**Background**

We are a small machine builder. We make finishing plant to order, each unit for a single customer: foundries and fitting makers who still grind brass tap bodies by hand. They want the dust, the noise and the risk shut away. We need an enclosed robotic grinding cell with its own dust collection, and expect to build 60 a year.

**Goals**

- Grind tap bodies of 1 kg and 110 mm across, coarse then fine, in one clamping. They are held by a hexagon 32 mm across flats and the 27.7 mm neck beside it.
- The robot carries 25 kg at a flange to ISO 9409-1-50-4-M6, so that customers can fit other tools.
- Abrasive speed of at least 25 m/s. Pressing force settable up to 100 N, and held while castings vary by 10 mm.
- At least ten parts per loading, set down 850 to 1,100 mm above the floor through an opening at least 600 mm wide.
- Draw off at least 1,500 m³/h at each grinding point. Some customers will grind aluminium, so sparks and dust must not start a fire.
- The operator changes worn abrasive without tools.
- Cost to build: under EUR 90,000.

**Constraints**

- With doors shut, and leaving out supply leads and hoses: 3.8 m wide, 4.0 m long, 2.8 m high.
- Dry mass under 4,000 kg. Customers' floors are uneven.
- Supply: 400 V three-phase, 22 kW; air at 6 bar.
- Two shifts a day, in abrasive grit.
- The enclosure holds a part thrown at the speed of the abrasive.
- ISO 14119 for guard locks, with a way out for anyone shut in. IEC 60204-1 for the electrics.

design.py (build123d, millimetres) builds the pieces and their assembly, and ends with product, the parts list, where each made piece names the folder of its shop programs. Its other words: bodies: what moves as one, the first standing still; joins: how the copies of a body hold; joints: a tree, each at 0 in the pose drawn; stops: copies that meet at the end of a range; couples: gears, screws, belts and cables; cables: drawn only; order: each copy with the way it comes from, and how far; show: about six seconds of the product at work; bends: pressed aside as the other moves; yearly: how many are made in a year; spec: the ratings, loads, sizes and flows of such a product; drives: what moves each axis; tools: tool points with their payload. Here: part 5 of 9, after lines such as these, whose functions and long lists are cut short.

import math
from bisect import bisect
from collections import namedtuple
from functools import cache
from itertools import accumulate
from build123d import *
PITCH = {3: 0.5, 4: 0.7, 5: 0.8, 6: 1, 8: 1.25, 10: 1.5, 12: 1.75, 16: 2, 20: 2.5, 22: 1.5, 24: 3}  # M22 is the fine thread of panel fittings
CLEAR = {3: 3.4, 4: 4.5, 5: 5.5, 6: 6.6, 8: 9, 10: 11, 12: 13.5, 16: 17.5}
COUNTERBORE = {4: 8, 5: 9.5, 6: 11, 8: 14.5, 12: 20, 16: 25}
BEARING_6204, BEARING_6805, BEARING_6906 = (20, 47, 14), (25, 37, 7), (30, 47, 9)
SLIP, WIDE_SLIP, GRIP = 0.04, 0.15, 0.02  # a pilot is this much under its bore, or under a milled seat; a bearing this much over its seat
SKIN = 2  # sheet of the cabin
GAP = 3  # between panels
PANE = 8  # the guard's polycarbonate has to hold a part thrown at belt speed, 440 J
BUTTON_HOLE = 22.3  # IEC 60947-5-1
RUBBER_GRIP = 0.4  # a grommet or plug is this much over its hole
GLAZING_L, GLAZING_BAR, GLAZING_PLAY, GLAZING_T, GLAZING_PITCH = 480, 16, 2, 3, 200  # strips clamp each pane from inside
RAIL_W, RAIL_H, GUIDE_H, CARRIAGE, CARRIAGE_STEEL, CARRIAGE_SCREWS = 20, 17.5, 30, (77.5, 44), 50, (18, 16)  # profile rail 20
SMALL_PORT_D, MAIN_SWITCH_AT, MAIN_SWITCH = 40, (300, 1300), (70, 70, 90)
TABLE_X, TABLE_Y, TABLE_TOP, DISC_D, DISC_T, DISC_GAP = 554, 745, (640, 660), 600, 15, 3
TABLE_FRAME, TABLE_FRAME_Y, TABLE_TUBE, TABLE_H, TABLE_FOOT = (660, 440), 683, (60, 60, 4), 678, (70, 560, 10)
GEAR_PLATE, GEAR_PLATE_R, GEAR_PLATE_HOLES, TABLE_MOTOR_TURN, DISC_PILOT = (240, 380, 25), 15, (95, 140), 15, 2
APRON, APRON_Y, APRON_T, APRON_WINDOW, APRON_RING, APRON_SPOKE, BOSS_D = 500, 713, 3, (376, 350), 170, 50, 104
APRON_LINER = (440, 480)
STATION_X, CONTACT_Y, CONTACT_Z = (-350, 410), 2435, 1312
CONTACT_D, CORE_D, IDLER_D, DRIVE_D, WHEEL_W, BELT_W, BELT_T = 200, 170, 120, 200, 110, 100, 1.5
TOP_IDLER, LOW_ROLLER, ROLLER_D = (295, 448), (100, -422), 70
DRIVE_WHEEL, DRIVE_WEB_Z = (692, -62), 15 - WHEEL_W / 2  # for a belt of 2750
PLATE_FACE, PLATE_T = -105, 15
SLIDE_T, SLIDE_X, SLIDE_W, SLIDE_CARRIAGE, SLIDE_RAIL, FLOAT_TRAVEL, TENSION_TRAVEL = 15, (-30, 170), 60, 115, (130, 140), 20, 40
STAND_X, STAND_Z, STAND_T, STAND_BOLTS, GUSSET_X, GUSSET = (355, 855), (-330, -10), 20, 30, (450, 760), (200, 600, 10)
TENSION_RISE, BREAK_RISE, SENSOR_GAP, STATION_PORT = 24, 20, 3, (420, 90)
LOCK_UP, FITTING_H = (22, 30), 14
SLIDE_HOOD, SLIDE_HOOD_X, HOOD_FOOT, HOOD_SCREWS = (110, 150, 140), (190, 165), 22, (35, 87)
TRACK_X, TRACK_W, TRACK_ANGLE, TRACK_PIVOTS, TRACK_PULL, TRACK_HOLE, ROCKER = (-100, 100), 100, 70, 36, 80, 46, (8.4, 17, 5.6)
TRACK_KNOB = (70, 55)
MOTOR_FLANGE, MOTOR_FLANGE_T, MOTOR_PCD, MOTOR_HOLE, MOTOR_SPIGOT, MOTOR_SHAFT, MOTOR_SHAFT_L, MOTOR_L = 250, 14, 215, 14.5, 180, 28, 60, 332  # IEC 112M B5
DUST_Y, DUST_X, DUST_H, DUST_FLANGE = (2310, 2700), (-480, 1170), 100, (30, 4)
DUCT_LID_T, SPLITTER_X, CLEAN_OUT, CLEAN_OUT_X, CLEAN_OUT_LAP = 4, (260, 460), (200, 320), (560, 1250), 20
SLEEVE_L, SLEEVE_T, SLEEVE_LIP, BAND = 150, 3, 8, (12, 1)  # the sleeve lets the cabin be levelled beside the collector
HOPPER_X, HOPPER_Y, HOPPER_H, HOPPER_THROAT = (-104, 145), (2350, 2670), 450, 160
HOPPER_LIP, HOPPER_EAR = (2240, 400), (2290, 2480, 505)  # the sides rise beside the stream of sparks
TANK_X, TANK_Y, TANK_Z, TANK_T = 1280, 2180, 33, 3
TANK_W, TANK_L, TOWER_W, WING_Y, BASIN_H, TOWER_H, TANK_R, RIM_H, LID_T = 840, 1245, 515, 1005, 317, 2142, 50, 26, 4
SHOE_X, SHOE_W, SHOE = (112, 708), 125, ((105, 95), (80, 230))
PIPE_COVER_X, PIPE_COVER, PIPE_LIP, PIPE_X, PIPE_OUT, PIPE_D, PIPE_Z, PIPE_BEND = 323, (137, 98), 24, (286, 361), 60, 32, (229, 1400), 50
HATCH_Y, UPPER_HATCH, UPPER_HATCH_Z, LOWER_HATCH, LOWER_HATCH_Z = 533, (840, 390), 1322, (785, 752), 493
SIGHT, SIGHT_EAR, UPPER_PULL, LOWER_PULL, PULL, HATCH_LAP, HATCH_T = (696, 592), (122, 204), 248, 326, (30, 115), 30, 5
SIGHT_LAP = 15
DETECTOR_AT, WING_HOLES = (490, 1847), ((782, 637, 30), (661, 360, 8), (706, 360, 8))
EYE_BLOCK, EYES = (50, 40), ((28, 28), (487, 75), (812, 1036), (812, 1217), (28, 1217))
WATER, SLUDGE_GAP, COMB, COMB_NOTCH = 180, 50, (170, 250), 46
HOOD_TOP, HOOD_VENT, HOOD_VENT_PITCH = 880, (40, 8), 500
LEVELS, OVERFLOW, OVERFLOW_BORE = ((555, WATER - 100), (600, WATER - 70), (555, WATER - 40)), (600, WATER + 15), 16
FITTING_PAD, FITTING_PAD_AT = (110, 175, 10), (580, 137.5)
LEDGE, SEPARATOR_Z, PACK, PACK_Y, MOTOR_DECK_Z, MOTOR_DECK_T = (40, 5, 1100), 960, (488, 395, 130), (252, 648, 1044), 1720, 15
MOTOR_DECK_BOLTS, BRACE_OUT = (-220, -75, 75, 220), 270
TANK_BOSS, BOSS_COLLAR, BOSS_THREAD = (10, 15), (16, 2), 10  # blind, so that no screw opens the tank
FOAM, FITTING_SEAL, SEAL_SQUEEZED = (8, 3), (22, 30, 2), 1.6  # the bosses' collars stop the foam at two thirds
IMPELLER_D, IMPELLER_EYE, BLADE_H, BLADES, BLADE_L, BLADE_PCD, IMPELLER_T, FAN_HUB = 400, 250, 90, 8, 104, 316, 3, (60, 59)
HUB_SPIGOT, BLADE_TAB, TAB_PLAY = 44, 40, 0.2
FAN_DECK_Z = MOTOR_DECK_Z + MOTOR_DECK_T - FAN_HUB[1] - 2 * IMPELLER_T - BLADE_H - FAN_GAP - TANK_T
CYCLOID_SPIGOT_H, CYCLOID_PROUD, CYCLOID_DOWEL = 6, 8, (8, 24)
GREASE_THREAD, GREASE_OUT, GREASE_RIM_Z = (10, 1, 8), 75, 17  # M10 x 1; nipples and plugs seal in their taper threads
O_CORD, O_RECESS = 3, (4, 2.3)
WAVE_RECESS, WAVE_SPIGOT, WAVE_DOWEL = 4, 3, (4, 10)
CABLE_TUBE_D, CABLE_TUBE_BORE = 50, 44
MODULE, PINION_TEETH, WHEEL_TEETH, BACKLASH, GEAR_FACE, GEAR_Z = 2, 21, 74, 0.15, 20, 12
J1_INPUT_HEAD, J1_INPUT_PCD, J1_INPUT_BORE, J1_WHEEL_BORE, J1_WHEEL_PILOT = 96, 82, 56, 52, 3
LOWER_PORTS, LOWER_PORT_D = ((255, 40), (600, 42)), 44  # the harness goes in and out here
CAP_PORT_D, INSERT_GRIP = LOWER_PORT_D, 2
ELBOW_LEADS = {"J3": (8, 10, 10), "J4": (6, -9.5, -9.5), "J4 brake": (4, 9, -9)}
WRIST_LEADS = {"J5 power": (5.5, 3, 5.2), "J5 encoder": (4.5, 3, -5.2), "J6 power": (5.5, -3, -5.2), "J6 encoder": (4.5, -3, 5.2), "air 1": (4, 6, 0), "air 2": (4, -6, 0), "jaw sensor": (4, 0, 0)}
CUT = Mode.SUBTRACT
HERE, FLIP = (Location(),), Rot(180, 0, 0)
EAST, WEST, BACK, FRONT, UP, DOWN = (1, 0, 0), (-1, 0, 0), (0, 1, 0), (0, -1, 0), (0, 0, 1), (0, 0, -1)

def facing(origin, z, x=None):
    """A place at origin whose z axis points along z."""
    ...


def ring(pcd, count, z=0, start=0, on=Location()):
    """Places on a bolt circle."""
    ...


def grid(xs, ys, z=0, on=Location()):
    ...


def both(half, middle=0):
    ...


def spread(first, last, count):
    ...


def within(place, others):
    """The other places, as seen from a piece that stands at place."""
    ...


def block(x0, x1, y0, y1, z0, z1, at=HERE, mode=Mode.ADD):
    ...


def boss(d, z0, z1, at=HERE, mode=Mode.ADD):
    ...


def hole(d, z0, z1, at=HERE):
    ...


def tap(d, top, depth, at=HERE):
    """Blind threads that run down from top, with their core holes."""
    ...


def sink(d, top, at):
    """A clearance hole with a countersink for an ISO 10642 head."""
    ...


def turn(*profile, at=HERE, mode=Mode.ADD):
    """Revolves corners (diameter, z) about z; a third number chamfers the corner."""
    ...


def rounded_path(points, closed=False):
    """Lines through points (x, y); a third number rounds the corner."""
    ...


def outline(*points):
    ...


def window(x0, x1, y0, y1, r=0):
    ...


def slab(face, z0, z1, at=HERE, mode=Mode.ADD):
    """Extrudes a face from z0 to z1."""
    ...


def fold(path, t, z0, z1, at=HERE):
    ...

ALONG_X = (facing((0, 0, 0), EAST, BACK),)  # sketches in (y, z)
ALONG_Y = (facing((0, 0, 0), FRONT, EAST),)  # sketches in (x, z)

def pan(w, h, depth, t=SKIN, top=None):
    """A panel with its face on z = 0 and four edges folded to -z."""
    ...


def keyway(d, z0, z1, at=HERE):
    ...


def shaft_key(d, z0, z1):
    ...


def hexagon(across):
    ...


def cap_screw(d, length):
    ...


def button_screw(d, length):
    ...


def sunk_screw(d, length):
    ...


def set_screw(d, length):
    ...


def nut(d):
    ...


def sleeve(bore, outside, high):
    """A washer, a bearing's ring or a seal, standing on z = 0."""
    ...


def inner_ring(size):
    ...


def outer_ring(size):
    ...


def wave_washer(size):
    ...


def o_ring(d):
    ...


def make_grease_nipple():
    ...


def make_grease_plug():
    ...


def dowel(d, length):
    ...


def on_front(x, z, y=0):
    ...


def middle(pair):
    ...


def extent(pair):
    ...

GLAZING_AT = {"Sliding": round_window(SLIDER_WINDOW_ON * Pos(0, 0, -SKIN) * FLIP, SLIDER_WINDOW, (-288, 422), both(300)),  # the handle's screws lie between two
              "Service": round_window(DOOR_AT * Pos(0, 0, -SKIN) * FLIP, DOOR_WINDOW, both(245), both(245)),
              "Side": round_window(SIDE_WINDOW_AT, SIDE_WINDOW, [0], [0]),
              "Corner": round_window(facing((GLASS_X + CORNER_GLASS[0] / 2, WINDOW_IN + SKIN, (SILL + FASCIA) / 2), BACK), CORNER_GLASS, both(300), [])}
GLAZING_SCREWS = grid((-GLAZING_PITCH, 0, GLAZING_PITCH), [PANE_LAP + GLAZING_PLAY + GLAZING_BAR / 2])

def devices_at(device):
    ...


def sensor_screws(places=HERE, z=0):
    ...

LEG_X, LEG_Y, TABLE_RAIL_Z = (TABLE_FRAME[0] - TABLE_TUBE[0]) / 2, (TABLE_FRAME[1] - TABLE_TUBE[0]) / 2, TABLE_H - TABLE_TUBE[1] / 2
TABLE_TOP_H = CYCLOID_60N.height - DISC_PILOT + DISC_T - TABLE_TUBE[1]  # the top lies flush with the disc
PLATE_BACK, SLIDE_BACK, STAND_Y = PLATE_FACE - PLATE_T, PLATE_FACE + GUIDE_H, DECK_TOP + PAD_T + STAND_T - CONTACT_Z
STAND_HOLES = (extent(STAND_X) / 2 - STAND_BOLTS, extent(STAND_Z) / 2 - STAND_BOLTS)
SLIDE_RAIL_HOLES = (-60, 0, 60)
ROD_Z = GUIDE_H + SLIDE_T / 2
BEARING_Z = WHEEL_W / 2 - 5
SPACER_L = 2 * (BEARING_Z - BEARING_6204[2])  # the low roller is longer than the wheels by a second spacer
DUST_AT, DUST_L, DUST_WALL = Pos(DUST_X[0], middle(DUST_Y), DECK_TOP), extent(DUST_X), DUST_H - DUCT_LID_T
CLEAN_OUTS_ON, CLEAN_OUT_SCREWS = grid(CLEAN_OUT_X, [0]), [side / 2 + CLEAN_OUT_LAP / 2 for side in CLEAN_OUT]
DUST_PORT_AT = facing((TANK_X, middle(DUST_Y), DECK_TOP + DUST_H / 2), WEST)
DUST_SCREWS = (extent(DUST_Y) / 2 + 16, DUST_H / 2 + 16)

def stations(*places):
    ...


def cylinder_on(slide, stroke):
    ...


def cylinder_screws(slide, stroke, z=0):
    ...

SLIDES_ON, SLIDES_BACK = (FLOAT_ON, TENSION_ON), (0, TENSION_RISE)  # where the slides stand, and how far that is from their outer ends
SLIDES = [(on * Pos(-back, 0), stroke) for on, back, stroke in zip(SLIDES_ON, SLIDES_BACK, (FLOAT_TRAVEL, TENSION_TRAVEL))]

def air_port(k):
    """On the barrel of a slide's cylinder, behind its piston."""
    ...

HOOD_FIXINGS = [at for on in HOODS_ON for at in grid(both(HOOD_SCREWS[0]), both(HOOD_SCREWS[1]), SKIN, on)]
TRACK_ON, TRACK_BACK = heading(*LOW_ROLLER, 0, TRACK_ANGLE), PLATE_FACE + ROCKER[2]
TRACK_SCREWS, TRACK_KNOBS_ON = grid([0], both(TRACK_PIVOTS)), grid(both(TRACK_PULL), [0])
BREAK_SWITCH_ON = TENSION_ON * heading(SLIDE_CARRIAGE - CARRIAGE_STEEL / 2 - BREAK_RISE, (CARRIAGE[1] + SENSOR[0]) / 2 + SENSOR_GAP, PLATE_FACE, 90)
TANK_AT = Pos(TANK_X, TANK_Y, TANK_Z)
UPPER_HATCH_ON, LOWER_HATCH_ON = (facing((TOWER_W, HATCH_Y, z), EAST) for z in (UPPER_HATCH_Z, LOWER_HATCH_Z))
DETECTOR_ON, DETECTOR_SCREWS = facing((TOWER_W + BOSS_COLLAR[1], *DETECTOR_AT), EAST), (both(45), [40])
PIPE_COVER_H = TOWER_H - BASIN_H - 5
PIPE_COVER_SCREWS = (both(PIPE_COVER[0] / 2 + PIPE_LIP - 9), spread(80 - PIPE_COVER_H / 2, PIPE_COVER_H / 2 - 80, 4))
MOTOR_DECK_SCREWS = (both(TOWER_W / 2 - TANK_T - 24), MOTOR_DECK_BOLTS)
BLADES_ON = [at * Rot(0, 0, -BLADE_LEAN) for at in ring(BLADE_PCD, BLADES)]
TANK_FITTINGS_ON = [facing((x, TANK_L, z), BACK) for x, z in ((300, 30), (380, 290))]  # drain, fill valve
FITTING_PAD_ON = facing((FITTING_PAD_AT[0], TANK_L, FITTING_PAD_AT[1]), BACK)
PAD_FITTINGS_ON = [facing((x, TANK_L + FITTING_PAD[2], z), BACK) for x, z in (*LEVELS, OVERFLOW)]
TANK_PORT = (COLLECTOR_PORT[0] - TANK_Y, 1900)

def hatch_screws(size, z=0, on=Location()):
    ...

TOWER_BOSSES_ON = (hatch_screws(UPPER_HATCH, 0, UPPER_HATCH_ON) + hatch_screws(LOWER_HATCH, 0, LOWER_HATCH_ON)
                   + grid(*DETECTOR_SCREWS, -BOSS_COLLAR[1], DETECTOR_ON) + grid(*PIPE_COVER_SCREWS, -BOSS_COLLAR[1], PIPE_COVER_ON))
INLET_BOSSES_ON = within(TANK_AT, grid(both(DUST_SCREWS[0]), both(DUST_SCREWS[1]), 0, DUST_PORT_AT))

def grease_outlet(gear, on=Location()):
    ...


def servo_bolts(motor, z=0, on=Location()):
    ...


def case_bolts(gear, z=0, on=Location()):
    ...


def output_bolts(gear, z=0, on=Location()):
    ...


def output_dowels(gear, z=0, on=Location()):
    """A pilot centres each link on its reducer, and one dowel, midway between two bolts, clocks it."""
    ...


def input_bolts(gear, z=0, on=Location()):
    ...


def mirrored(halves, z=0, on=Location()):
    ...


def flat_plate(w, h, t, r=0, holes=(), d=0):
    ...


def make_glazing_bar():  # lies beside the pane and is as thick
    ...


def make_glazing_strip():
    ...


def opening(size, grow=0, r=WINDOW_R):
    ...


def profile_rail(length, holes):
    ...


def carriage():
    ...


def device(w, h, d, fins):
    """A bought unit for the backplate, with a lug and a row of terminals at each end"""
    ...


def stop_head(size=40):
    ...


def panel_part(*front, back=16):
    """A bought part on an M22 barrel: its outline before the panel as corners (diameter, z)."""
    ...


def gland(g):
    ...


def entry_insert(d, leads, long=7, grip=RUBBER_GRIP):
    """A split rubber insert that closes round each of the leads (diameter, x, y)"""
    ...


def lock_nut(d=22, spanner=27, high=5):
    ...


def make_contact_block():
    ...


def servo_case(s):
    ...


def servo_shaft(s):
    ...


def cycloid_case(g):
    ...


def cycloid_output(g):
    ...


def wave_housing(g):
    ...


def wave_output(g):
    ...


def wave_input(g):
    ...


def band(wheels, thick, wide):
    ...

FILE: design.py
def make_table_panel():
    x, top, notch = LEG_X - TABLE_TUBE[0] / 2, TABLE_H - TABLE_TUBE[1] - TABLE_FOOT[2] - GAP, GEAR_PLATE[0] / 2 + GAP
    with BuildPart() as panel:
        block(-x, x, -top, 0, -SKIN, 0)
        slab(window(-notch, notch, -GEAR_PLATE[2] - GAP, 10, 3), -SKIN, 0, mode=CUT)  # the gear plate passes
    return panel.part


def make_table_top():
    with BuildPart() as top:
        pan(*TABLE_TOP, TABLE_TOP_H)
        hole(DISC_D + 2 * DISC_GAP, -SKIN, 0)
    return top.part


def make_apron_liner():
    return flat_plate(*APRON_LINER, SKIN, 3, HERE, CLEAR[6])


def make_apron_boss():
    with BuildPart() as disc:
        turn((0, 0), (BOSS_D, 0), (BOSS_D, 16, 3), (0, 16))
        tap(6, 0, 9, [FLIP])
    return disc.part


# ---------------------------------------------------------------- belt stations

def make_station_plate():
    x0, x1 = STAND_X[0] + 10, STAND_X[1] - 10
    drive = Pos(*DRIVE_WHEEL)
    with BuildPart() as plate:
        slab(outline((x0, STAND_Y), (x1, STAND_Y), (x1, 90, 60), (400, 560, 40), (230, 560, 20), (230, 330, 60), (50, 60, 20), (50, -60, 20), (35, -520, 30), (x0, -700, 40)), PLATE_BACK, PLATE_FACE)
        hole(MOTOR_SPIGOT + 0.2, PLATE_BACK, PLATE_FACE, [drive])
        hole(CLEAR[12], PLATE_BACK, PLATE_FACE, ring(MOTOR_PCD, 4, 0, 45, drive))
        hole(TRACK_HOLE, PLATE_BACK, PLATE_FACE, [TRACK_ON])
        hole(CLEAR[8], PLATE_BACK, PLATE_FACE, [TRACK_ON * at for at in TRACK_SCREWS])
        hole(8, PLATE_BACK, PLATE_FACE, [TRACK_ON * at for at in TRACK_KNOBS_ON])
        hole(5, -PLATE_T - SKIN, 0, HOOD_FIXINGS)
        for slide, stroke in SLIDES:
            hole(5, PLATE_BACK, PLATE_FACE, grid([SLIDE_RAIL[0] + x for x in SLIDE_RAIL_HOLES], [0], 0, slide))
            hole(6, -PLATE_T, 0, cylinder_screws(slide, stroke))
        hole(4, -PLATE_T, 0, sensor_screws([BREAK_SWITCH_ON]))
        hole(50, PLATE_BACK, PLATE_FACE, [Pos(*STATION_PORT)])  # for hoses and leads
    return plate.part


def make_station_foot():
    return flat_plate(extent(STAND_X), extent(STAND_Z), STAND_T, 15, mirrored(STAND_HOLES), CLEAR[12])


def make_gusset():
    w, h, t = GUSSET
    with BuildPart() as rib:
        slab(outline((15, 0), (w, 0), (w, 20), (20, h), (0, h), (0, 15)), 0, t)
    return rib.part


def make_belt_guard():
    with BuildPart() as guard:
        fold([(420, -440), (830, -190, 20), (830, 80, 20), (390, 545, 20), (235, 545)], SKIN, PLATE_FACE, WHEEL_W / 2 + 15)
    return guard.part


def make_slide_plate():
    t = SLIDE_T
    with BuildPart() as slide:
        slab(outline((SLIDE_X[0], -SLIDE_W / 2, 25), (SLIDE_X[1], -SLIDE_W / 2, 4), (SLIDE_X[1], SLIDE_W / 2, 4), (SLIDE_X[0], SLIDE_W / 2, 25)), 0, t)
        hole(BEARING_6204[0], 0, t)
        hole(CLEAR[5], 0, t, mirrored(CARRIAGE_SCREWS, on=Pos(SLIDE_CARRIAGE, 0)))
        hole(COUNTERBORE[5], t - 5.5, t, mirrored(CARRIAGE_SCREWS, on=Pos(SLIDE_CARRIAGE, 0)))
        tap(8, 0, 16, [facing((SLIDE_X[1], 0, t / 2), EAST)])
    return slide.part


def make_tracking_plate():
    with BuildPart() as plate:
        slab(window(*TRACK_X, *both(TRACK_W / 2), 15), 0, SLIDE_T)
        hole(BEARING_6204[0], 0, SLIDE_T)
        hole(8, 0, SLIDE_T, TRACK_SCREWS)
        hole(CLEAR[8], 0, SLIDE_T, TRACK_KNOBS_ON)
    return plate.part


def make_tracking_knob():
    d, high = TRACK_KNOB
    with BuildPart() as grip:
        turn((0, -35), (8, -35, 0.8), (8, 0), (24, 0), (24, 8), (d, 12, 2), (d, high, 4), (0, high))
        hole(8, 0, high, ring(d + 5, 12))  # flutes for the fingers
    return grip.part


def make_slide_hood():
    long, wide, high = SLIDE_HOOD
    y = wide / 2 - SKIN
    with BuildPart() as hood:
        fold([(-wide / 2 - HOOD_FOOT, 0), (-y, 0), (-y, high - SKIN), (y, high - SKIN), (y, 0), (wide / 2 + HOOD_FOOT, 0)], SKIN, *both(long / 2), ALONG_X)
        hole(CLEAR[5], 0, SKIN, mirrored(HOOD_SCREWS))
    return hood.part


def stub_axle(back, collar, out=0):
    """Its spigot starts at back; the bearings' seat and the spigot are clamped by a screw in each end."""
    d, seat, end = BEARING_6204[0], back + SLIDE_T, BEARING_Z + out - 0.5
    with BuildPart() as axle:
        turn((0, back + 0.5), (d - SLIP, back + 0.5, 0.5), (d - SLIP, seat), (collar, seat), (collar, -BEARING_Z - 7), (26, -BEARING_Z - 7), (26, -BEARING_Z), (d, -BEARING_Z),
             (d, end, 0.5), (0, end))
        tap(8, end, 20)
        tap(10, 0, 22, [Pos(0, 0, back + 0.5) * FLIP])
    return axle.part


def make_slide_axle():
    return stub_axle(SLIDE_BACK, 32)


def make_fixed_axle():
    return stub_axle(TRACK_BACK, 40, SPACER_L)


def wheel_bore(out=0):
    d, half, inside = BEARING_6204[1] - GRIP, WHEEL_W / 2, SPACER_L / 2
    return [(d, half + out, 0.5), (d, inside + out), (41, inside + out), (41, -inside), (d, -inside), (d, -half, 0.5)]


def make_idler():
    half = WHEEL_W / 2
    with BuildPart() as wheel:
        turn((IDLER_D - 1.5, -half, 0.5), (IDLER_D, -30), (IDLER_D, 30), (IDLER_D - 1.5, half, 0.5), *wheel_bore())  # crowned, so that the belt tracks
    return wheel.part


def make_low_roller():
    half = WHEEL_W / 2
    with BuildPart() as roller:
        turn((ROLLER_D, -half, 1), (ROLLER_D, half + SPACER_L, 1), *wheel_bore(SPACER_L))
    return roller.part


def make_contact_core():
    half = WHEEL_W / 2
    with BuildPart() as wheel:
        turn((CORE_D - 0.1, -half, 1), (CORE_D - 0.1, half, 1), *wheel_bore())
        turn((0, half - 4), (CORE_D - 28, half - 4), (CORE_D - 20, half), (0, half), at=[Location(), FLIP], mode=CUT)
    return wheel.part


def make_contact_tyre():
    return sleeve(CORE_D, CONTACT_D, WHEEL_W)


def make_bearing_spacer():
    return sleeve(BEARING_6204[0] + 0.2, 26, SPACER_L)


def make_hub_cap():
    with BuildPart() as cap:
        turn((CLEAR[8], 0), (26, 0), (26, 6), (56, 6), (56, 16, 3), (COUNTERBORE[8], 16), (COUNTERBORE[8], 8), (CLEAR[8], 8))
    return cap.part


def make_drive_wheel():  # its hub is drawn against the shaft's shoulder, which puts its crown in line with the other wheels
    half, hub = WHEEL_W / 2, PLATE_BACK
    with BuildPart() as wheel:
        turn((MOTOR_SHAFT, hub, 0.5), (70, hub, 1), (70, -half), (DRIVE_D - 1.5, -half, 0.5), (DRIVE_D, -30), (DRIVE_D, 30), (DRIVE_D - 1.5, half, 0.5),
             (DRIVE_D - 24, half, 1), (DRIVE_D - 24, DRIVE_WEB_Z), (MOTOR_SHAFT, DRIVE_WEB_Z))
        keyway(MOTOR_SHAFT, hub, DRIVE_WEB_Z)
    return wheel.part


def make_clamp_washer():
    return sleeve(CLEAR[10], 40, 5)


def make_belt():
    return band([(0, 0, CONTACT_D / 2), (*LOW_ROLLER, ROLLER_D / 2), (*DRIVE_WHEEL, DRIVE_D / 2), (*TOP_IDLER, IDLER_D / 2)], BELT_T, BELT_W)


@cache
def motor_case():
    with BuildPart() as motor:
        turn((0, 4), (MOTOR_SPIGOT, 4), (MOTOR_SPIGOT, 0), (MOTOR_FLANGE, 0), (MOTOR_FLANGE, -MOTOR_FLANGE_T), (180, -MOTOR_FLANGE_T), (190, -45), (190, -240), (222, -240), (222, -MOTOR_L, 18), (0, -MOTOR_L))
        block(90, 110, -1.5, 1.5, -238, -50, [Rot(0, 0, a) for a in range(135, 406, 15)])  # fins
        slab(window(-56, 56, 80, 164, 8), -180, -68)  # terminal box
        hole(MOTOR_HOLE, -MOTOR_FLANGE_T, 0, ring(MOTOR_PCD, 4, 0, 45))
        hole(35.2, -200, 4)
        hole(MOTOR_SPIGOT - 30, -3, 4)  # the flange is dished
    return motor.part


@cache
def motor_shaft():
    with BuildPart() as shaft:
        turn((0, -199.9), (35, -199.9), (35, 0), (MOTOR_SHAFT, 0), (MOTOR_SHAFT, MOTOR_SHAFT_L, 1), (0, MOTOR_SHAFT_L))  # IEC 60072: the shoulder lies in the flange's face
        shaft_key(MOTOR_SHAFT, 5, MOTOR_SHAFT_L - 5)
        hole(10, MOTOR_SHAFT_L - 24, MOTOR_SHAFT_L)
    return shaft.part


@cache
def cylinder_barrel(bore, stroke, tapped):
    """A free-mount air cylinder whose rod points to -x"""
    long, axis = stroke + 48, [facing((0, 0, ROD_Z), EAST)]
    with BuildPart() as barrel:
        slab(window(-20, 20, 0, ROD_Z + 20, 3), 0, long, ALONG_X)
        block(0, long, -35, 35, 0, 8)
        hole(CLEAR[6], 0, 8, grid((12, stroke + 36), both(27)))
        hole(12.1, 0, 14, axis)
        hole(bore, 14, 26 + stroke, axis)
        boss(12, ROD_Z + 20, ROD_Z + 20 + FITTING_H, grid((10, long - 10)[:2 - tapped], [0]))  # push-in fittings
        if tapped:
            hole(10, ROD_Z + 10, ROD_Z + 20, [Pos(long - 10, 0)])
    return barrel.part


def make_lock_up_valve():  # its button lets the air out for a change of belts
    side, high = LOCK_UP
    with BuildPart() as valve:
        slab(hexagon(side), 0, high)
        boss(10, -8, 0)
        boss(12, high, high + FITTING_H)
        boss(10, 0, side / 2 + 8, [facing((0, 0, high / 2), BACK)])
    return valve.part


@cache
def cylinder_rod(bore, stroke):
    tip = -stroke - 12
    with BuildPart() as rod:
        turn((0, tip - 12), (8, tip - 12, 0.8), (8, tip), (12, tip), (12, 14), (bore - 0.1, 14), (bore - 0.1, 26), (0, 26), at=[facing((0, 0, ROD_Z), EAST)])
    return rod.part


# ---------------------------------------------------------------- dust duct and hoppers

def make_dust_duct():
    half = extent(DUST_Y) / 2
    with BuildPart() as duct:
        fold([(-half, DUST_WALL), (-half, 0), (half, 0), (half, DUST_WALL)], SKIN, 0, DUST_L, ALONG_X)
    return duct.part


def make_duct_splitter():
    with BuildPart() as splitter:
        fold([(SPLITTER_X[0], 5 - extent(DUST_Y) / 2), (SPLITTER_X[1], 0), (DUST_L, 0)], SKIN, SKIN, DUST_WALL)
    return splitter.part


def make_duct_lid():
    half, t = extent(DUST_Y) / 2, DUCT_LID_T
    with BuildPart() as lid:
        block(0, DUST_L, -half, half, 0, t)
        slab(window(HOPPER_X[0] + 8, HOPPER_X[1] - 8, HOPPER_Y[0] + 8, HOPPER_Y[0] + HOPPER_THROAT - 8, 10), 0, t, grid([x - DUST_X[0] for x in STATION_X], [-middle(DUST_Y)]), CUT)
        slab(opening(CLEAN_OUT, 0, 20), 0, t, CLEAN_OUTS_ON, CUT)
        hole(5, 0, t, [at for on in CLEAN_OUTS_ON for at in mirrored(CLEAN_OUT_SCREWS, on=on)])
    return lid.part


def make_clean_out_cover():
    return flat_plate(*(side + 2 * CLEAN_OUT_LAP for side in CLEAN_OUT), SKIN, 10, mirrored(CLEAN_OUT_SCREWS), CLEAR[5])


def make_duct_end():
    return flat_plate(extent(DUST_Y), DUST_H, SKIN)


def round_the_duct(grow):
    """The duct's outline, grown; its folded corners lie toward +y."""
    x, y, top = extent(DUST_Y) / 2 + grow, DUST_H / 2 + grow, max(grow, 0)
    return outline((-x, -y, top), (x, -y, top), (x, y, 2 * SKIN + grow), (-x, y, 2 * SKIN + grow))


def make_duct_flange():  # clamps the sleeve's lip on the tank
    rim, t = DUST_FLANGE
    with BuildPart() as flange:
        add(flat_plate(extent(DUST_Y) + 2 * rim, DUST_H + 2 * rim, t, 8, mirrored(DUST_SCREWS), CLEAR[5]))
        slab(round_the_duct(SLEEVE_T + 0.5), 0, t, mode=CUT)
    return flange.part


def make_duct_sleeve():
    with BuildPart() as boot:
        slab(round_the_duct(SLEEVE_T + SLEEVE_LIP), 0, BOSS_COLLAR[1] + RUBBER_GRIP)
        slab(round_the_duct(SLEEVE_T), 0, SLEEVE_L)
        slab(round_the_duct(-RUBBER_GRIP / 2), 0, SLEEVE_L, mode=CUT)
    return boot.part


def make_sleeve_clamp():
    wide, t = BAND
    with BuildPart() as clamp:
        slab(round_the_duct(SLEEVE_T + t), 0, wide)
        block(-15, 15, -DUST_H / 2 - 15, -DUST_H / 2, 0, wide)  # the worm's housing
        slab(round_the_duct(SLEEVE_T - RUBBER_GRIP), 0, wide, mode=CUT)
    return clamp.part


HOPPER_RUN, HOPPER_FALL = Vector(HOPPER_LIP[0] - HOPPER_Y[0], HOPPER_LIP[1]), Vector(extent(HOPPER_Y) - HOPPER_THROAT, HOPPER_H)


def make_hopper_side():
    front, rear, high = HOPPER_EAR[0] - HOPPER_Y[0], HOPPER_EAR[1] - HOPPER_Y[0], HOPPER_EAR[2]
    with BuildPart() as side:
        slab(outline((0, 0), (HOPPER_THROAT, 0), (extent(HOPPER_Y), HOPPER_H, 5), (rear, HOPPER_H, 5), (rear, high, 10), (front, high, 10), (front, HOPPER_RUN.Y, 10), (HOPPER_RUN.X, HOPPER_RUN.Y, 5)), 0, SKIN)
    return side.part


def make_hopper_back():
    return flat_plate(extent(HOPPER_X) - 2 * SKIN, round(HOPPER_FALL.length) - 10, SKIN)


def make_hopper_front():
    return flat_plate(extent(HOPPER_X) - 2 * SKIN, round(HOPPER_RUN.length) - 10, SKIN)

# ---------------------------------------------------------------- dust collector

TOWER_PATH = [(TANK_T, 0), (TOWER_W, 0, TANK_R - TANK_T), (TOWER_W, WING_Y)]
WING_PATH = [(TOWER_W - TANK_T, WING_Y), (TANK_W, WING_Y), (TANK_W, TANK_L - TANK_T)]


def tank_strip(path, high):
    with BuildPart() as wall:
        fold(path, TANK_T, 0, high)
    return wall.part


def make_tank_floor():
    with BuildPart() as floor:
        slab(outline((0, 0), (TANK_W, 0, TANK_R), (TANK_W, TANK_L), (0, TANK_L)), -TANK_T, 0)
    return floor.part


def make_basin_wall():
    return tank_strip([(TANK_T, 0), (TANK_W, 0, TANK_R - TANK_T), (TANK_W, TANK_L - TANK_T)], BASIN_H)


def make_tower_wall():
    with BuildPart() as wall:
        fold(TOWER_PATH, TANK_T, BASIN_H, TOWER_H)
        block(TOWER_W - TANK_T, TOWER_W, TANK_R + 10, WING_Y, SLUDGE_GAP, BASIN_H)  # sludge slides out under this edge
        for size, on in ((UPPER_HATCH, UPPER_HATCH_ON), (LOWER_HATCH, LOWER_HATCH_ON)):
            slab(opening(size, -HATCH_LAP, 40), -TANK_T, 0, [on], CUT)
        hole(TANK_BOSS[0] + 0.2, -TANK_T, 0, TOWER_BOSSES_ON)
        hole(16, -10, 0, [DETECTOR_ON])
        hole(PIPE_D, -TANK_T, 0, [on_front(x, PIPE_Z[1]) for x in PIPE_X])
    return wall.part


def make_dip_plate():  # closes the water seal beside the tower's rounded corner
    with BuildPart() as plate:
        fold([(TOWER_W, SLUDGE_GAP), (TOWER_W, BASIN_H), (TOWER_W - TANK_R - 10, BASIN_H)], TANK_T, -TANK_R - 10, -TANK_T, ALONG_Y)
    return plate.part


def make_tank_boss():
    (d, long), (collar, high) = TANK_BOSS, BOSS_COLLAR
    with BuildPart() as part:
        turn((0, high - long), (d, high - long, 0.5), (d, 0), (collar, 0), (collar, high), (0, high))
        tap(5, high, BOSS_THREAD)
    return part.part


def make_wing_wall():
    with BuildPart() as wall:
        fold(WING_PATH, TANK_T, 0, TOWER_H)
        block(TANK_W - 4 * TANK_T, TANK_W, WING_Y, TANK_L, 0, BASIN_H, mode=CUT)  # the basin wall runs past here
        for x, z, d in WING_HOLES:
            hole(d, -TANK_T, 0, [on_front(x, z, WING_Y)])
    return wall.part


def make_far_wall():
    with BuildPart() as wall:
        block(TANK_T, TANK_W, TANK_L - TANK_T, TANK_L, 0, TOWER_H)
        hole(BUTTON_HOLE, -TANK_T, 0, TANK_FITTINGS_ON)
        hole(24, -TANK_T - FITTING_PAD[2], 0, PAD_FITTINGS_ON)
    return wall.part


def make_fitting_pad():  # the wing is closed, so that no nut can be held inside
    return flat_plate(*FITTING_PAD, 8, raised(within(FITTING_PAD_ON, PAD_FITTINGS_ON), -FITTING_PAD[2]), 22)


def make_overflow():
    with BuildPart() as tail:
        add(panel_part((30, 0), (30, 10), (20, 10), (20, 40, 1)))
        hole(OVERFLOW_BORE, -16, 40)
    return tail.part


def make_inlet_wall():
    with BuildPart() as wall:
        block(0, TANK_T, 0, TANK_L, 0, TOWER_H)
        slab(round_the_duct(-3), -TANK_T, 0, within(TANK_AT, [DUST_PORT_AT]), CUT)
        hole(TANK_BOSS[0] + 0.2, -TANK_T, 0, INLET_BOSSES_ON)
        hole(SMALL_PORT_D, -TANK_T, 0, [facing((0, *TANK_PORT), WEST)])
        vents = [facing((0, TANK_L / 2 + k * HOOD_VENT_PITCH, HOOD_TOP - SKIN - HOOD_VENT[1] / 2), WEST) for k in (-1, 0, 1)]
        slab(opening(HOOD_VENT, 0, 3), -TANK_T, 0, vents, CUT)  # the hood's vents
    return wall.part


def make_wing_partition():
    return flat_plate(TANK_L - WING_Y - 2 * TANK_T, TOWER_H - SLUDGE_GAP, TANK_T)


def make_tower_rim():
    return tank_strip(TOWER_PATH, RIM_H)


def make_wing_rim():
    return tank_strip(WING_PATH, RIM_H)


def make_back_rim():
    return tank_strip([(TANK_W, TANK_L), (0, TANK_L), (0, 0)], RIM_H)


def make_tank_lid():
    with BuildPart() as lid:
        slab(outline((0, 0), (TOWER_W, 0, TANK_R), (TOWER_W, WING_Y), (TANK_W, WING_Y, 6), (TANK_W, TANK_L), (0, TANK_L, 6)), 0, LID_T)
        hole(CLEAR[12], 0, LID_T, [Pos(*eye) for eye in EYES])
        slab(window(-180, 180, -5, 5, 4), 0, LID_T, grid([TOWER_W / 2], spread(160, 1080, 47)), CUT)  # the clean air leaves here
    return lid.part


def make_eye_block():
    return flat_plate(EYE_BLOCK[0], EYE_BLOCK[0], EYE_BLOCK[1], 4, HERE, 12)


def make_eye_bolt():
    with BuildPart() as eye:
        turn((0, -20.5), (12, -20.5, 1.2), (12, 0), (30, 0), (30, 4), (16, 10), (0, 10))
        with Locations(Pos(0, 0, 27) * Rot(90, 0, 0)):
            Torus(21, 6)
    return eye.part


SHOE_PATH = [(0, SHOE[1][1]), (-SHOE[1][0], SHOE[1][1]), (-SHOE[0][0], SHOE[0][1]), (-SHOE[0][0], 0), (0, 0)]


def make_shoe():
    with BuildPart() as shoe:
        fold(SHOE_PATH, TANK_T, *both(SHOE_W / 2 - TANK_T), ALONG_X)
    return shoe.part


def make_shoe_side():
    with BuildPart() as side:
        slab(outline(SHOE_PATH[0], *[(*p, 2 * TANK_T) for p in SHOE_PATH[1:-1]], SHOE_PATH[-1]), 0, TANK_T)
    return side.part


def make_pipe_cover():
    x, deep = PIPE_COVER[0] / 2, PIPE_COVER[1]
    with BuildPart() as cover:
        fold([(x + PIPE_LIP, SKIN), (x, SKIN), (x, deep), (-x, deep), (-x, SKIN), (-x - PIPE_LIP, SKIN)], SKIN, *both(PIPE_COVER_H / 2), ALONG_Y)
        hole(CLEAR[5], 0, SKIN, grid(*PIPE_COVER_SCREWS))
    return cover.part


def make_rinse_pipe():
    """A hose on its foot flushes the droplet separator; it is plugged meanwhile. It rises from z = 0 and turns to +y."""
    high = extent(PIPE_Z)
    with BuildPart() as pipe:
        run = Wire(rounded_path([(0, 0), (0, high, PIPE_BEND), (2 * PIPE_OUT, high)])).moved(ALONG_X[0])
        sweep(Face(Wire.make_circle(PIPE_D / 2), [Wire.make_circle(PIPE_D / 2 - 2)]), run)
    return pipe.part


def make_pipe_plug():
    with BuildPart() as plug:
        turn((0, -2), (PIPE_D, -2, 0.5), (PIPE_D, 0), (PIPE_D - 4 + RUBBER_GRIP, 0), (PIPE_D - 4 + RUBBER_GRIP, 15, 1), (0, 15))
    return plug.part


def sight_outline(grow=0):
    x, y, ear, half = SIGHT[0] / 2 + grow, SIGHT[1] / 2 + grow, SIGHT[0] / 2 - SIGHT_EAR[0] + grow, SIGHT_EAR[1] / 2 - grow
    side = [(x, -y, 20), (x, -half, 6), (ear, -half, 14), (ear, half, 14), (x, half, 6), (x, y, 20)]
    return outline(*side, *[(-a, -b, r) for a, b, r in side])


def hatch(size, pulls):
    with BuildPart() as plate:
        slab(opening(size, 0, 20), 0, HATCH_T)
        sink(5, HATCH_T, hatch_screws(size))
        slab(opening(PULL, -4, 8), 0, HATCH_T, grid(both(pulls), [0]), CUT)
    return plate.part


def make_upper_hatch():
    return hatch(UPPER_HATCH, UPPER_PULL)


def make_lower_hatch():
    with BuildPart() as plate:
        add(hatch(LOWER_HATCH, LOWER_PULL))
        slab(sight_outline(), 0, HATCH_T, mode=CUT)
    return plate.part


def make_sight_pane():  # it lies outside, so that the fan draws it on to its seat
    with BuildPart() as glass:
        slab(sight_outline(SIGHT_LAP), 0, PANE)
    return glass.part


def hatch_foam(size):
    """A strip laid round the opening, inside the line of its screws"""
    with BuildPart() as strip:
        slab(opening(size, FOAM[0] - HATCH_LAP, 40), 0, FOAM[1])
        slab(opening(size, -HATCH_LAP, 40), 0, FOAM[1], mode=CUT)
    return strip.part


def make_flush_pull():
    with BuildPart() as pull:
        slab(opening(PULL, 0, 12), 0, 2)
        slab(opening(PULL, -4.1, 8.1), -16, 0)
        slab(opening(PULL, -5.6, 8.6), -14.5, 2, mode=CUT)
    return pull.part


def make_gas_detector():
    with BuildPart() as head:
        turn((0, 0), (70, 0), (70, 20), (100, 24), (100, 72), (112, 72), (112, 100, 5), (78, 100), (78, 96), (0, 96))
        slab(window(-58, 58, -10, 70, 6), 0, 4)
        hole(CLEAR[5], 0, 4, grid(*DETECTOR_SCREWS))
        boss(42, 30, 78, [facing((0, 0, 48), FRONT)])
        block(-5, 5, 30, 78, 40, 56)
    return head.part


def make_detector_probe():
    with BuildPart() as probe:
        turn((0, 78), (28, 78), (28, 132, 3), (0, 132), at=[facing((0, 0, 48), FRONT)])
    return probe.part


def make_detector_sounder():
    with BuildPart() as sounder:
        turn((0, 50), (30, 50), (30, 190), (36, 190), (36, 230), (22, 240), (22, 275, 4), (0, 275), at=[facing((0, 0, 48), EAST)])
    return sounder.part


def make_scrubber_hood():
    """Leads the air down through a comb that dips into the water."""
    long = TANK_L - 2 * TANK_T
    with BuildPart() as hood:
        fold([(257, COMB[0]), (257, 330), (110, 400), (110, HOOD_TOP), (0, HOOD_TOP)], SKIN, -long, 0, ALONG_Y)
        slab(outline((-COMB_NOTCH / 2, COMB[0]), (COMB_NOTCH / 2, COMB[0]), (0, COMB[1] + 8, 3)), 250, 260, [ALONG_X[0] * Pos(y, 0, 0) for y in spread(32, long - 32, 23)], CUT)
    return hood.part


def make_ledge():
    leg, t, long = LEDGE
    with BuildPart() as ledge:
        fold([(leg, 0), (0, 0), (0, -leg)], t, *both(long / 2), ALONG_Y)
        hole(8, -t, 0, grid([24], MOTOR_DECK_BOLTS))
    return ledge.part


def make_separator():  # one of three packs, which come out through the upper hatch
    x, y, high = PACK[0] / 2, PACK[1] / 2, PACK[2]
    with BuildPart() as pack:
        block(-x, x, -y, y, 0, high)
        block(2 - x, x - 2, 2 - y, y - 2, 0, high, mode=CUT)
        vane = outline((0, 5), (1.5, 5), (36.5, high / 2), (1.5, high - 5), (0, high - 5), (35, high / 2))
        slab(vane, 2 - y, y - 2, [ALONG_Y[0] * Pos(a, 0, 0) for a in spread(10 - x, x - 45, 15)])
    return pack.part


def make_separator_blank():  # shuts the way past the packs
    wide, long = TOWER_W - 2 * TANK_T, PACK_Y[0] - PACK[1] / 2 - TANK_T
    with BuildPart() as plate:
        slab(outline((0, 0), (wide, 0, TANK_R - TANK_T), (wide, long), (0, long)), -TANK_T, 0)
    return plate.part


def make_fan_deck():
    x, y = TOWER_W / 2 - TANK_T, TANK_L / 2 - TANK_T
    with BuildPart() as deck:
        slab(outline((-x, -y), (x, -y, TANK_R - TANK_T), (x, y), (-x, y)), 0, TANK_T)
        hole(IMPELLER_EYE - 10, 0, TANK_T)
    return deck.part


def make_deck_brace():  # from a ledge down to the far corner of the fan deck, so that the motor cannot sway between the thin walls
    (leg, t, _), far = LEDGE, TOWER_W - TANK_T
    high, low, wide = MOTOR_DECK_Z - leg, FAN_DECK_Z + TANK_T, leg - 2 * t
    with BuildPart() as brace:
        slab(outline((TANK_T + t, high), (far - wide, low), (far, low), (far, low + wide), (TANK_T + t, high + wide)), *both(t / 2), ALONG_Y)
    return brace.part


def make_motor_deck():
    with BuildPart() as deck:
        add(flat_plate(TOWER_W - 2 * TANK_T - 20, 500, MOTOR_DECK_T, 10, grid(*MOTOR_DECK_SCREWS), CLEAR[8]))
        hole(MOTOR_SPIGOT + 0.2, 0, MOTOR_DECK_T)
        hole(CLEAR[12], 0, MOTOR_DECK_T, ring(MOTOR_PCD, 4, 0, 45))
    return deck.part


def make_fan_hub():  # it is drawn against the shaft's shoulder
    d, long = FAN_HUB
    with BuildPart() as hub:
        turn((MOTOR_SHAFT, 0, 1), (d, 0, 1), (d, long), (HUB_SPIGOT - WIDE_SLIP, long), (HUB_SPIGOT - WIDE_SLIP, long + IMPELLER_T, 0.5), (MOTOR_SHAFT, long + IMPELLER_T))
        keyway(MOTOR_SHAFT, 0, long + IMPELLER_T)
    return hub.part


def impeller_disc(bore):
    with BuildPart() as disc:
        add(sleeve(bore, IMPELLER_D, IMPELLER_T))
        block(*both((BLADE_TAB + TAB_PLAY) / 2), *both((IMPELLER_T + TAB_PLAY) / 2), 0, IMPELLER_T, BLADES_ON, CUT)
    return disc.part


def make_impeller_back():
    return impeller_disc(HUB_SPIGOT)


def make_impeller_shroud():
    return impeller_disc(IMPELLER_EYE)


def make_impeller_blade():
    with BuildPart() as blade:
        block(*both(BLADE_L / 2), *both(BLADE_H / 2), *both(IMPELLER_T / 2))
        block(*both(BLADE_TAB / 2), *both(BLADE_H / 2 + IMPELLER_T), *both(IMPELLER_T / 2))
    return blade.part


# ---------------------------------------------------------------- the list of pieces
# The screws and nuts of the arm, the turntable's drive, the belt stations and the fan are set with medium thread locker.
# The arm's covers, caps and cheeks are bedded on liquid gasket.

Piece = namedtuple("Piece", "shape places entry")
STEEL, SHEET, STAINLESS, ALLOY, CAST_ALLOY, IRON = "mild steel S235", "steel DC01", "stainless steel 304", "aluminium 6061-T6", "aluminium A356", "cast iron"
WHITE, BLACK, GREY, PALE, YELLOW, DARK, RED = (f"{colour} paint" for colour in ("#ebe9ed", "#1d1b19", "#736a60", "#c4c2c3", "#dcd916", "#333336", "#a81c26"))
BLACK_PLASTIC, RED_PLASTIC, GREEN_PLASTIC, GREY_PLASTIC, YELLOW_PLASTIC = (f"{colour} plastic" for colour in ("#1a1a1c", "#d8201c", "#2fbf3a", "#8d9094", "#f0c419"))
ZINC, BRIGHT, BLACKENED = "zinc steel", "steel", "blackened steel"
A2, EPDM = {"material": STAINLESS, "finish": "stainless steel"}, {"material": "rubber EPDM"}
HEADS = {"ISO4762": cap_screw, "ISO7380": button_screw, "ISO10642": sunk_screw, "ISO4026": set_screw}


def listed(places):
    return [places] if isinstance(places, Location) else list(places)


def point(place, x=0, y=0, z=0):
    return [round(value, 3) for value in (place * Pos(x, y, z)).position]


def direction(place, way=UP):
    return [round(value, 5) + 0 for value in (place * Pos(*way)).position - place.position]


def made(shape, places, material, finish, **more):
    return Piece(shape, listed(places), {"folder": shape.__name__.removeprefix("make_"), "material": material, "finish": finish, **more})


def bought(name, shape, places, finish, grams, **more):
    return Piece(shape, listed(places), {"bought": name, "finish": finish, "grams": grams, **more})


def standard(name, shape, places, **more):
    return Piece(shape, listed(places), {"bought": name, **more})


def screws(d, length, places, kind="ISO4762", **more):
    return standard(f"{kind} M{d}x{length}", lambda: HEADS[kind](d, length), places, **more)


def buttons(d, length, places, **more):
    return screws(d, length, places, "ISO7380", **more)


def nuts(d, places):
    return standard(f"ISO4032 M{d}", lambda: nut(d), places)


def threads(d, z0, z1, places=HERE, male=False, pitch=None):
    return [{"male": male, "d": d, "pitch": pitch or PITCH[d], "from": point(at, z=z0), "to": point(at, z=z1)} for at in places]


def raised(places, z, flip=False):
    """The places, moved along their own z and perhaps turned over."""
    return [at * Pos(0, 0, z) * (FLIP if flip else Location()) for at in listed(places)]


def barrel_thread(back=16):
    return threads(22, 0, -back, male=True, pitch=1.5)


def panel_nuts(places):
    return bought("lock nut M22 x 1.5", lock_nut, places, "nickel", 9, material="brass C360", threads=threads(22, 0, 5, pitch=1.5))


def stop_button(name, places):
    title = "emergency stop 22 mm, 2 NC 24 V"
    return {f"{name} stop": bought(title, lambda: panel_part((44, 0), (44, 2), (29, 2), (29, 8)), places, YELLOW_PLASTIC, 25, threads=barrel_thread()),
            f"{name} stop head": bought(title, stop_head, raised(places, 8), RED_PLASTIC, 15)}


def contact_blocks(places):
    return bought("contact block with ring nut, 24 V 3 A", make_contact_block, raised(places, -SKIN, True), BLACK_PLASTIC, 30, threads=threads(22, 0, 14, pitch=1.5))


def cable_gland(name, g, at, grams):
    return {f"{name} gland": bought(f"brass cable gland M{g.d} x 1.5 with cord grip", lambda: gland(g), at, "nickel", grams, threads=threads(g.d, 0, -g.thread, male=True, pitch=1.5)),
            f"{name} gland nut": bought(f"lock nut M{g.d} x 1.5", lambda: lock_nut(g.d, g.spanner, g.nut), raised(at, -SKIN, True), "nickel", grams // 14, threads=threads(g.d, 0, g.nut, pitch=1.5))}


def foam(name, shape, place, grams):
    return bought(f"self-adhesive EPDM foam strip {FOAM[0]} x {FOAM[1]}, {name}", shape, place, "black rubber", grams, material="foam")


def grease_thread(places=HERE, deeper=0):
    d, pitch, long = GREASE_THREAD
    return threads(d, 0, -long - deeper, places, not deeper, pitch)


def grease_nipples(places):
    return bought("grease nipple DIN 71412 M10 x 1", make_grease_nipple, places, ZINC, 8, threads=grease_thread())


def grease_plugs(places):
    return bought("taper plug DIN 906 M10 x 1", make_grease_plug, places, ZINC, 4, threads=grease_thread())


def o_rings(d, places):
    """Each place is the mouth of a bore, with its recess below."""
    return bought(f"O-ring {d} x {O_CORD}", lambda: o_ring(d), raised(places, -O_RECESS[1] / 2), "black rubber", round(0.028 * d, 1), material="rubber NBR")


def servo(name, rating, motor, at, grams, turned=0):
    """Case, shaft and screws of a servo motor with brake and absolute encoder."""
    title = f"AC servo motor {rating}, 5000 rpm at most, frame {motor.square}, IP67, with 24 V brake and multi-turn absolute encoder"
    shaft = round(0.006 * motor.shaft ** 2 * (1.8 * motor.length + motor.shaft_l))
    return {f"{name} motor": bought(title, lambda: servo_case(motor), at, BLACK, grams - shaft),
            f"{name} motor shaft": bought(title, lambda: servo_shaft(motor), at * Rot(0, 0, turned), BRIGHT, shaft),
            f"{name} motor screw": screws(motor.screw, 25 if motor.screw > 5 else 12, raised(servo_bolts(motor, on=at), -motor.flange, True))}


def cycloid(name, size, gear, at, output_at, sun, grams):
    title = f"cycloidal reducer {size}, ratio {gear.ratio}, with main bearings, seals and grease outlet"
    return {f"{name} reducer": bought(title, lambda: cycloid_case(gear), at, BLACKENED, grams[0], threads=grease_thread([grease_outlet(gear)], 1)),
            f"{name} grease plug": grease_plugs(grease_outlet(gear, at)),
            f"{name} output": bought(title, lambda: cycloid_output(gear), output_at, BRIGHT, grams[1],
                                     threads=threads(gear.out_screw, gear.height, gear.height - 2 * gear.out_screw, output_bolts(gear))),
            f"{name} input": bought(title, sun, at, BRIGHT, grams[2],
                                    threads=threads(5, -GEAR_Z, -CYCLOID_SPIGOT_H - 0.2, ring(J1_INPUT_PCD, 6)) if gear.input > CABLE_TUBE_D else []),
            f"{name} dowel": dowels(*CYCLOID_DOWEL, output_dowels(gear, gear.height - CYCLOID_DOWEL[1] / 2, output_at)),
            f"{name} reducer screw": screws(gear.screw, 50 if gear.screw > 8 else 35, case_bolts(gear, gear.flange, at))}


def wave(name, size, gear, at, grams, screw_length):
    title, low = f"strain wave reducer {size}, hollow, ratio {gear.ratio}, with crossed roller bearing", gear.out_z + 1 - gear.length
    return {f"{name} reducer": bought(title, lambda: wave_housing(gear), at, BLACKENED, grams[0]),
            f"{name} output": bought(title, lambda: wave_output(gear), at, BRIGHT, grams[1], threads=threads(gear.out_screw, gear.out_z, gear.out_z - 2 * gear.out_screw, output_bolts(gear))),
            f"{name} input": bought(title, lambda: wave_input(gear), at, BRIGHT, grams[2], threads=threads(gear.in_screw, low, low + 5.5, input_bolts(gear))),
            f"{name} dowel": dowels(*WAVE_DOWEL, output_dowels(gear, gear.out_z - WAVE_DOWEL[1] / 2, at)),
            f"{name} reducer screw": screws(gear.screw, screw_length, case_bolts(gear, gear.flange, at))}


def bearing(name, number, size, places):  # each is of the sealed kind, 2RS
    return {f"{name} inner ring": standard(f"BEARING {number}", lambda: inner_ring(size), places),
            f"{name} outer ring": standard(f"BEARING {number}", lambda: outer_ring(size), places)}


def preload(number, size, newtons, place, grams):
    title = f"wave spring washer for bearing {number}, {size[1]} x {size[0]} x {size[2]}, {newtons} N"
    return bought(title, lambda: wave_washer(size), place, BRIGHT, grams, material="spring steel", flexible=True)


def induction_motor(name, places):
    title = "three-phase motor IEC 112M B5, 4 kW 400 V 2800 rpm, IP55"
    return {f"{name} motor": bought(title, motor_case, places, "#55616b paint", 26200),
            f"{name} motor nut": nuts(12, raised([nut_at for at in places for nut_at in ring(MOTOR_PCD, 4, 0, 45, at)], -MOTOR_FLANGE_T, True)),
            f"{name} motor shaft": bought(title, motor_shaft, places, BRIGHT, 1800, threads=threads(10, MOTOR_SHAFT_L, MOTOR_SHAFT_L - 24))}


def guide(name, length, holes, rails, carriages):
    title = f"profile rail guide 20 x {length}"
    return {f"{name} rail": bought(title, lambda: profile_rail(length, tuple(holes)), rails, BRIGHT, round(2.2 * length)),
            f"{name} carriage": bought(title, carriage, carriages, BRIGHT, 300, threads=threads(5, GUIDE_H, GUIDE_H - 8, mirrored(CARRIAGE_SCREWS)))}


def air_cylinder(name, k, tapped=False):
    end, stroke = SLIDES[k]
    title = f"low-friction air cylinder 32 x {stroke}, 6 bar, its rod side vented through a filter"
    return {f"{name} cylinder": bought(title, lambda: cylinder_barrel(32, stroke, tapped), stations(cylinder_on(end, stroke)), "aluminium", 260 + 4 * stroke,
                                       threads=threads(10, 0, -10, within(cylinder_on(end, stroke), [air_port(k)] * tapped), pitch=1)),
            f"{name} rod": bought(title, lambda: cylinder_rod(32, stroke), stations(cylinder_on(SLIDES_ON[k], stroke)), "chrome", 90,
                                  threads=threads(8, -stroke - 12, -stroke - 24, [facing((0, 0, ROD_Z), EAST)], True))}


def unit(name, kind, finish, grams):
    return bought(name, lambda: device(kind.w, kind.h, kind.d, kind.fins), devices_at(kind), finish, grams)


def glazing(name, finish):
    """What clamps a pane: bars welded round it, and a strip screwed on each."""
    places = GLAZING_AT[name]
    return {f"{name} pane bar": made(make_glazing_bar, places, STEEL, finish),
            f"{name} pane strip": made(make_glazing_strip, raised(places, PANE), STEEL, BLACK),
            f"{name} pane screw": buttons(5, 10, raised([at * on for at in places for on in GLAZING_SCREWS], PANE + GLAZING_T))}


def entry(name, d, leads, place, grams, **sizes):
    return bought(f"{name} {d}, IP65", lambda: entry_insert(d, leads, **sizes), place, "black rubber", grams, **EPDM)


def harness_seals(places):
    return entry("split cable entry insert for 10 leads,", LOWER_PORT_D, [(d, y, -z) for d, y, z in (ELBOW_LEADS | WRIST_LEADS).values()], places, 21, long=12, grip=INSERT_GRIP)


def dowels(d, length, places):
    return standard(f"ISO2338 {d}x{length}", lambda: dowel(d, length), places)
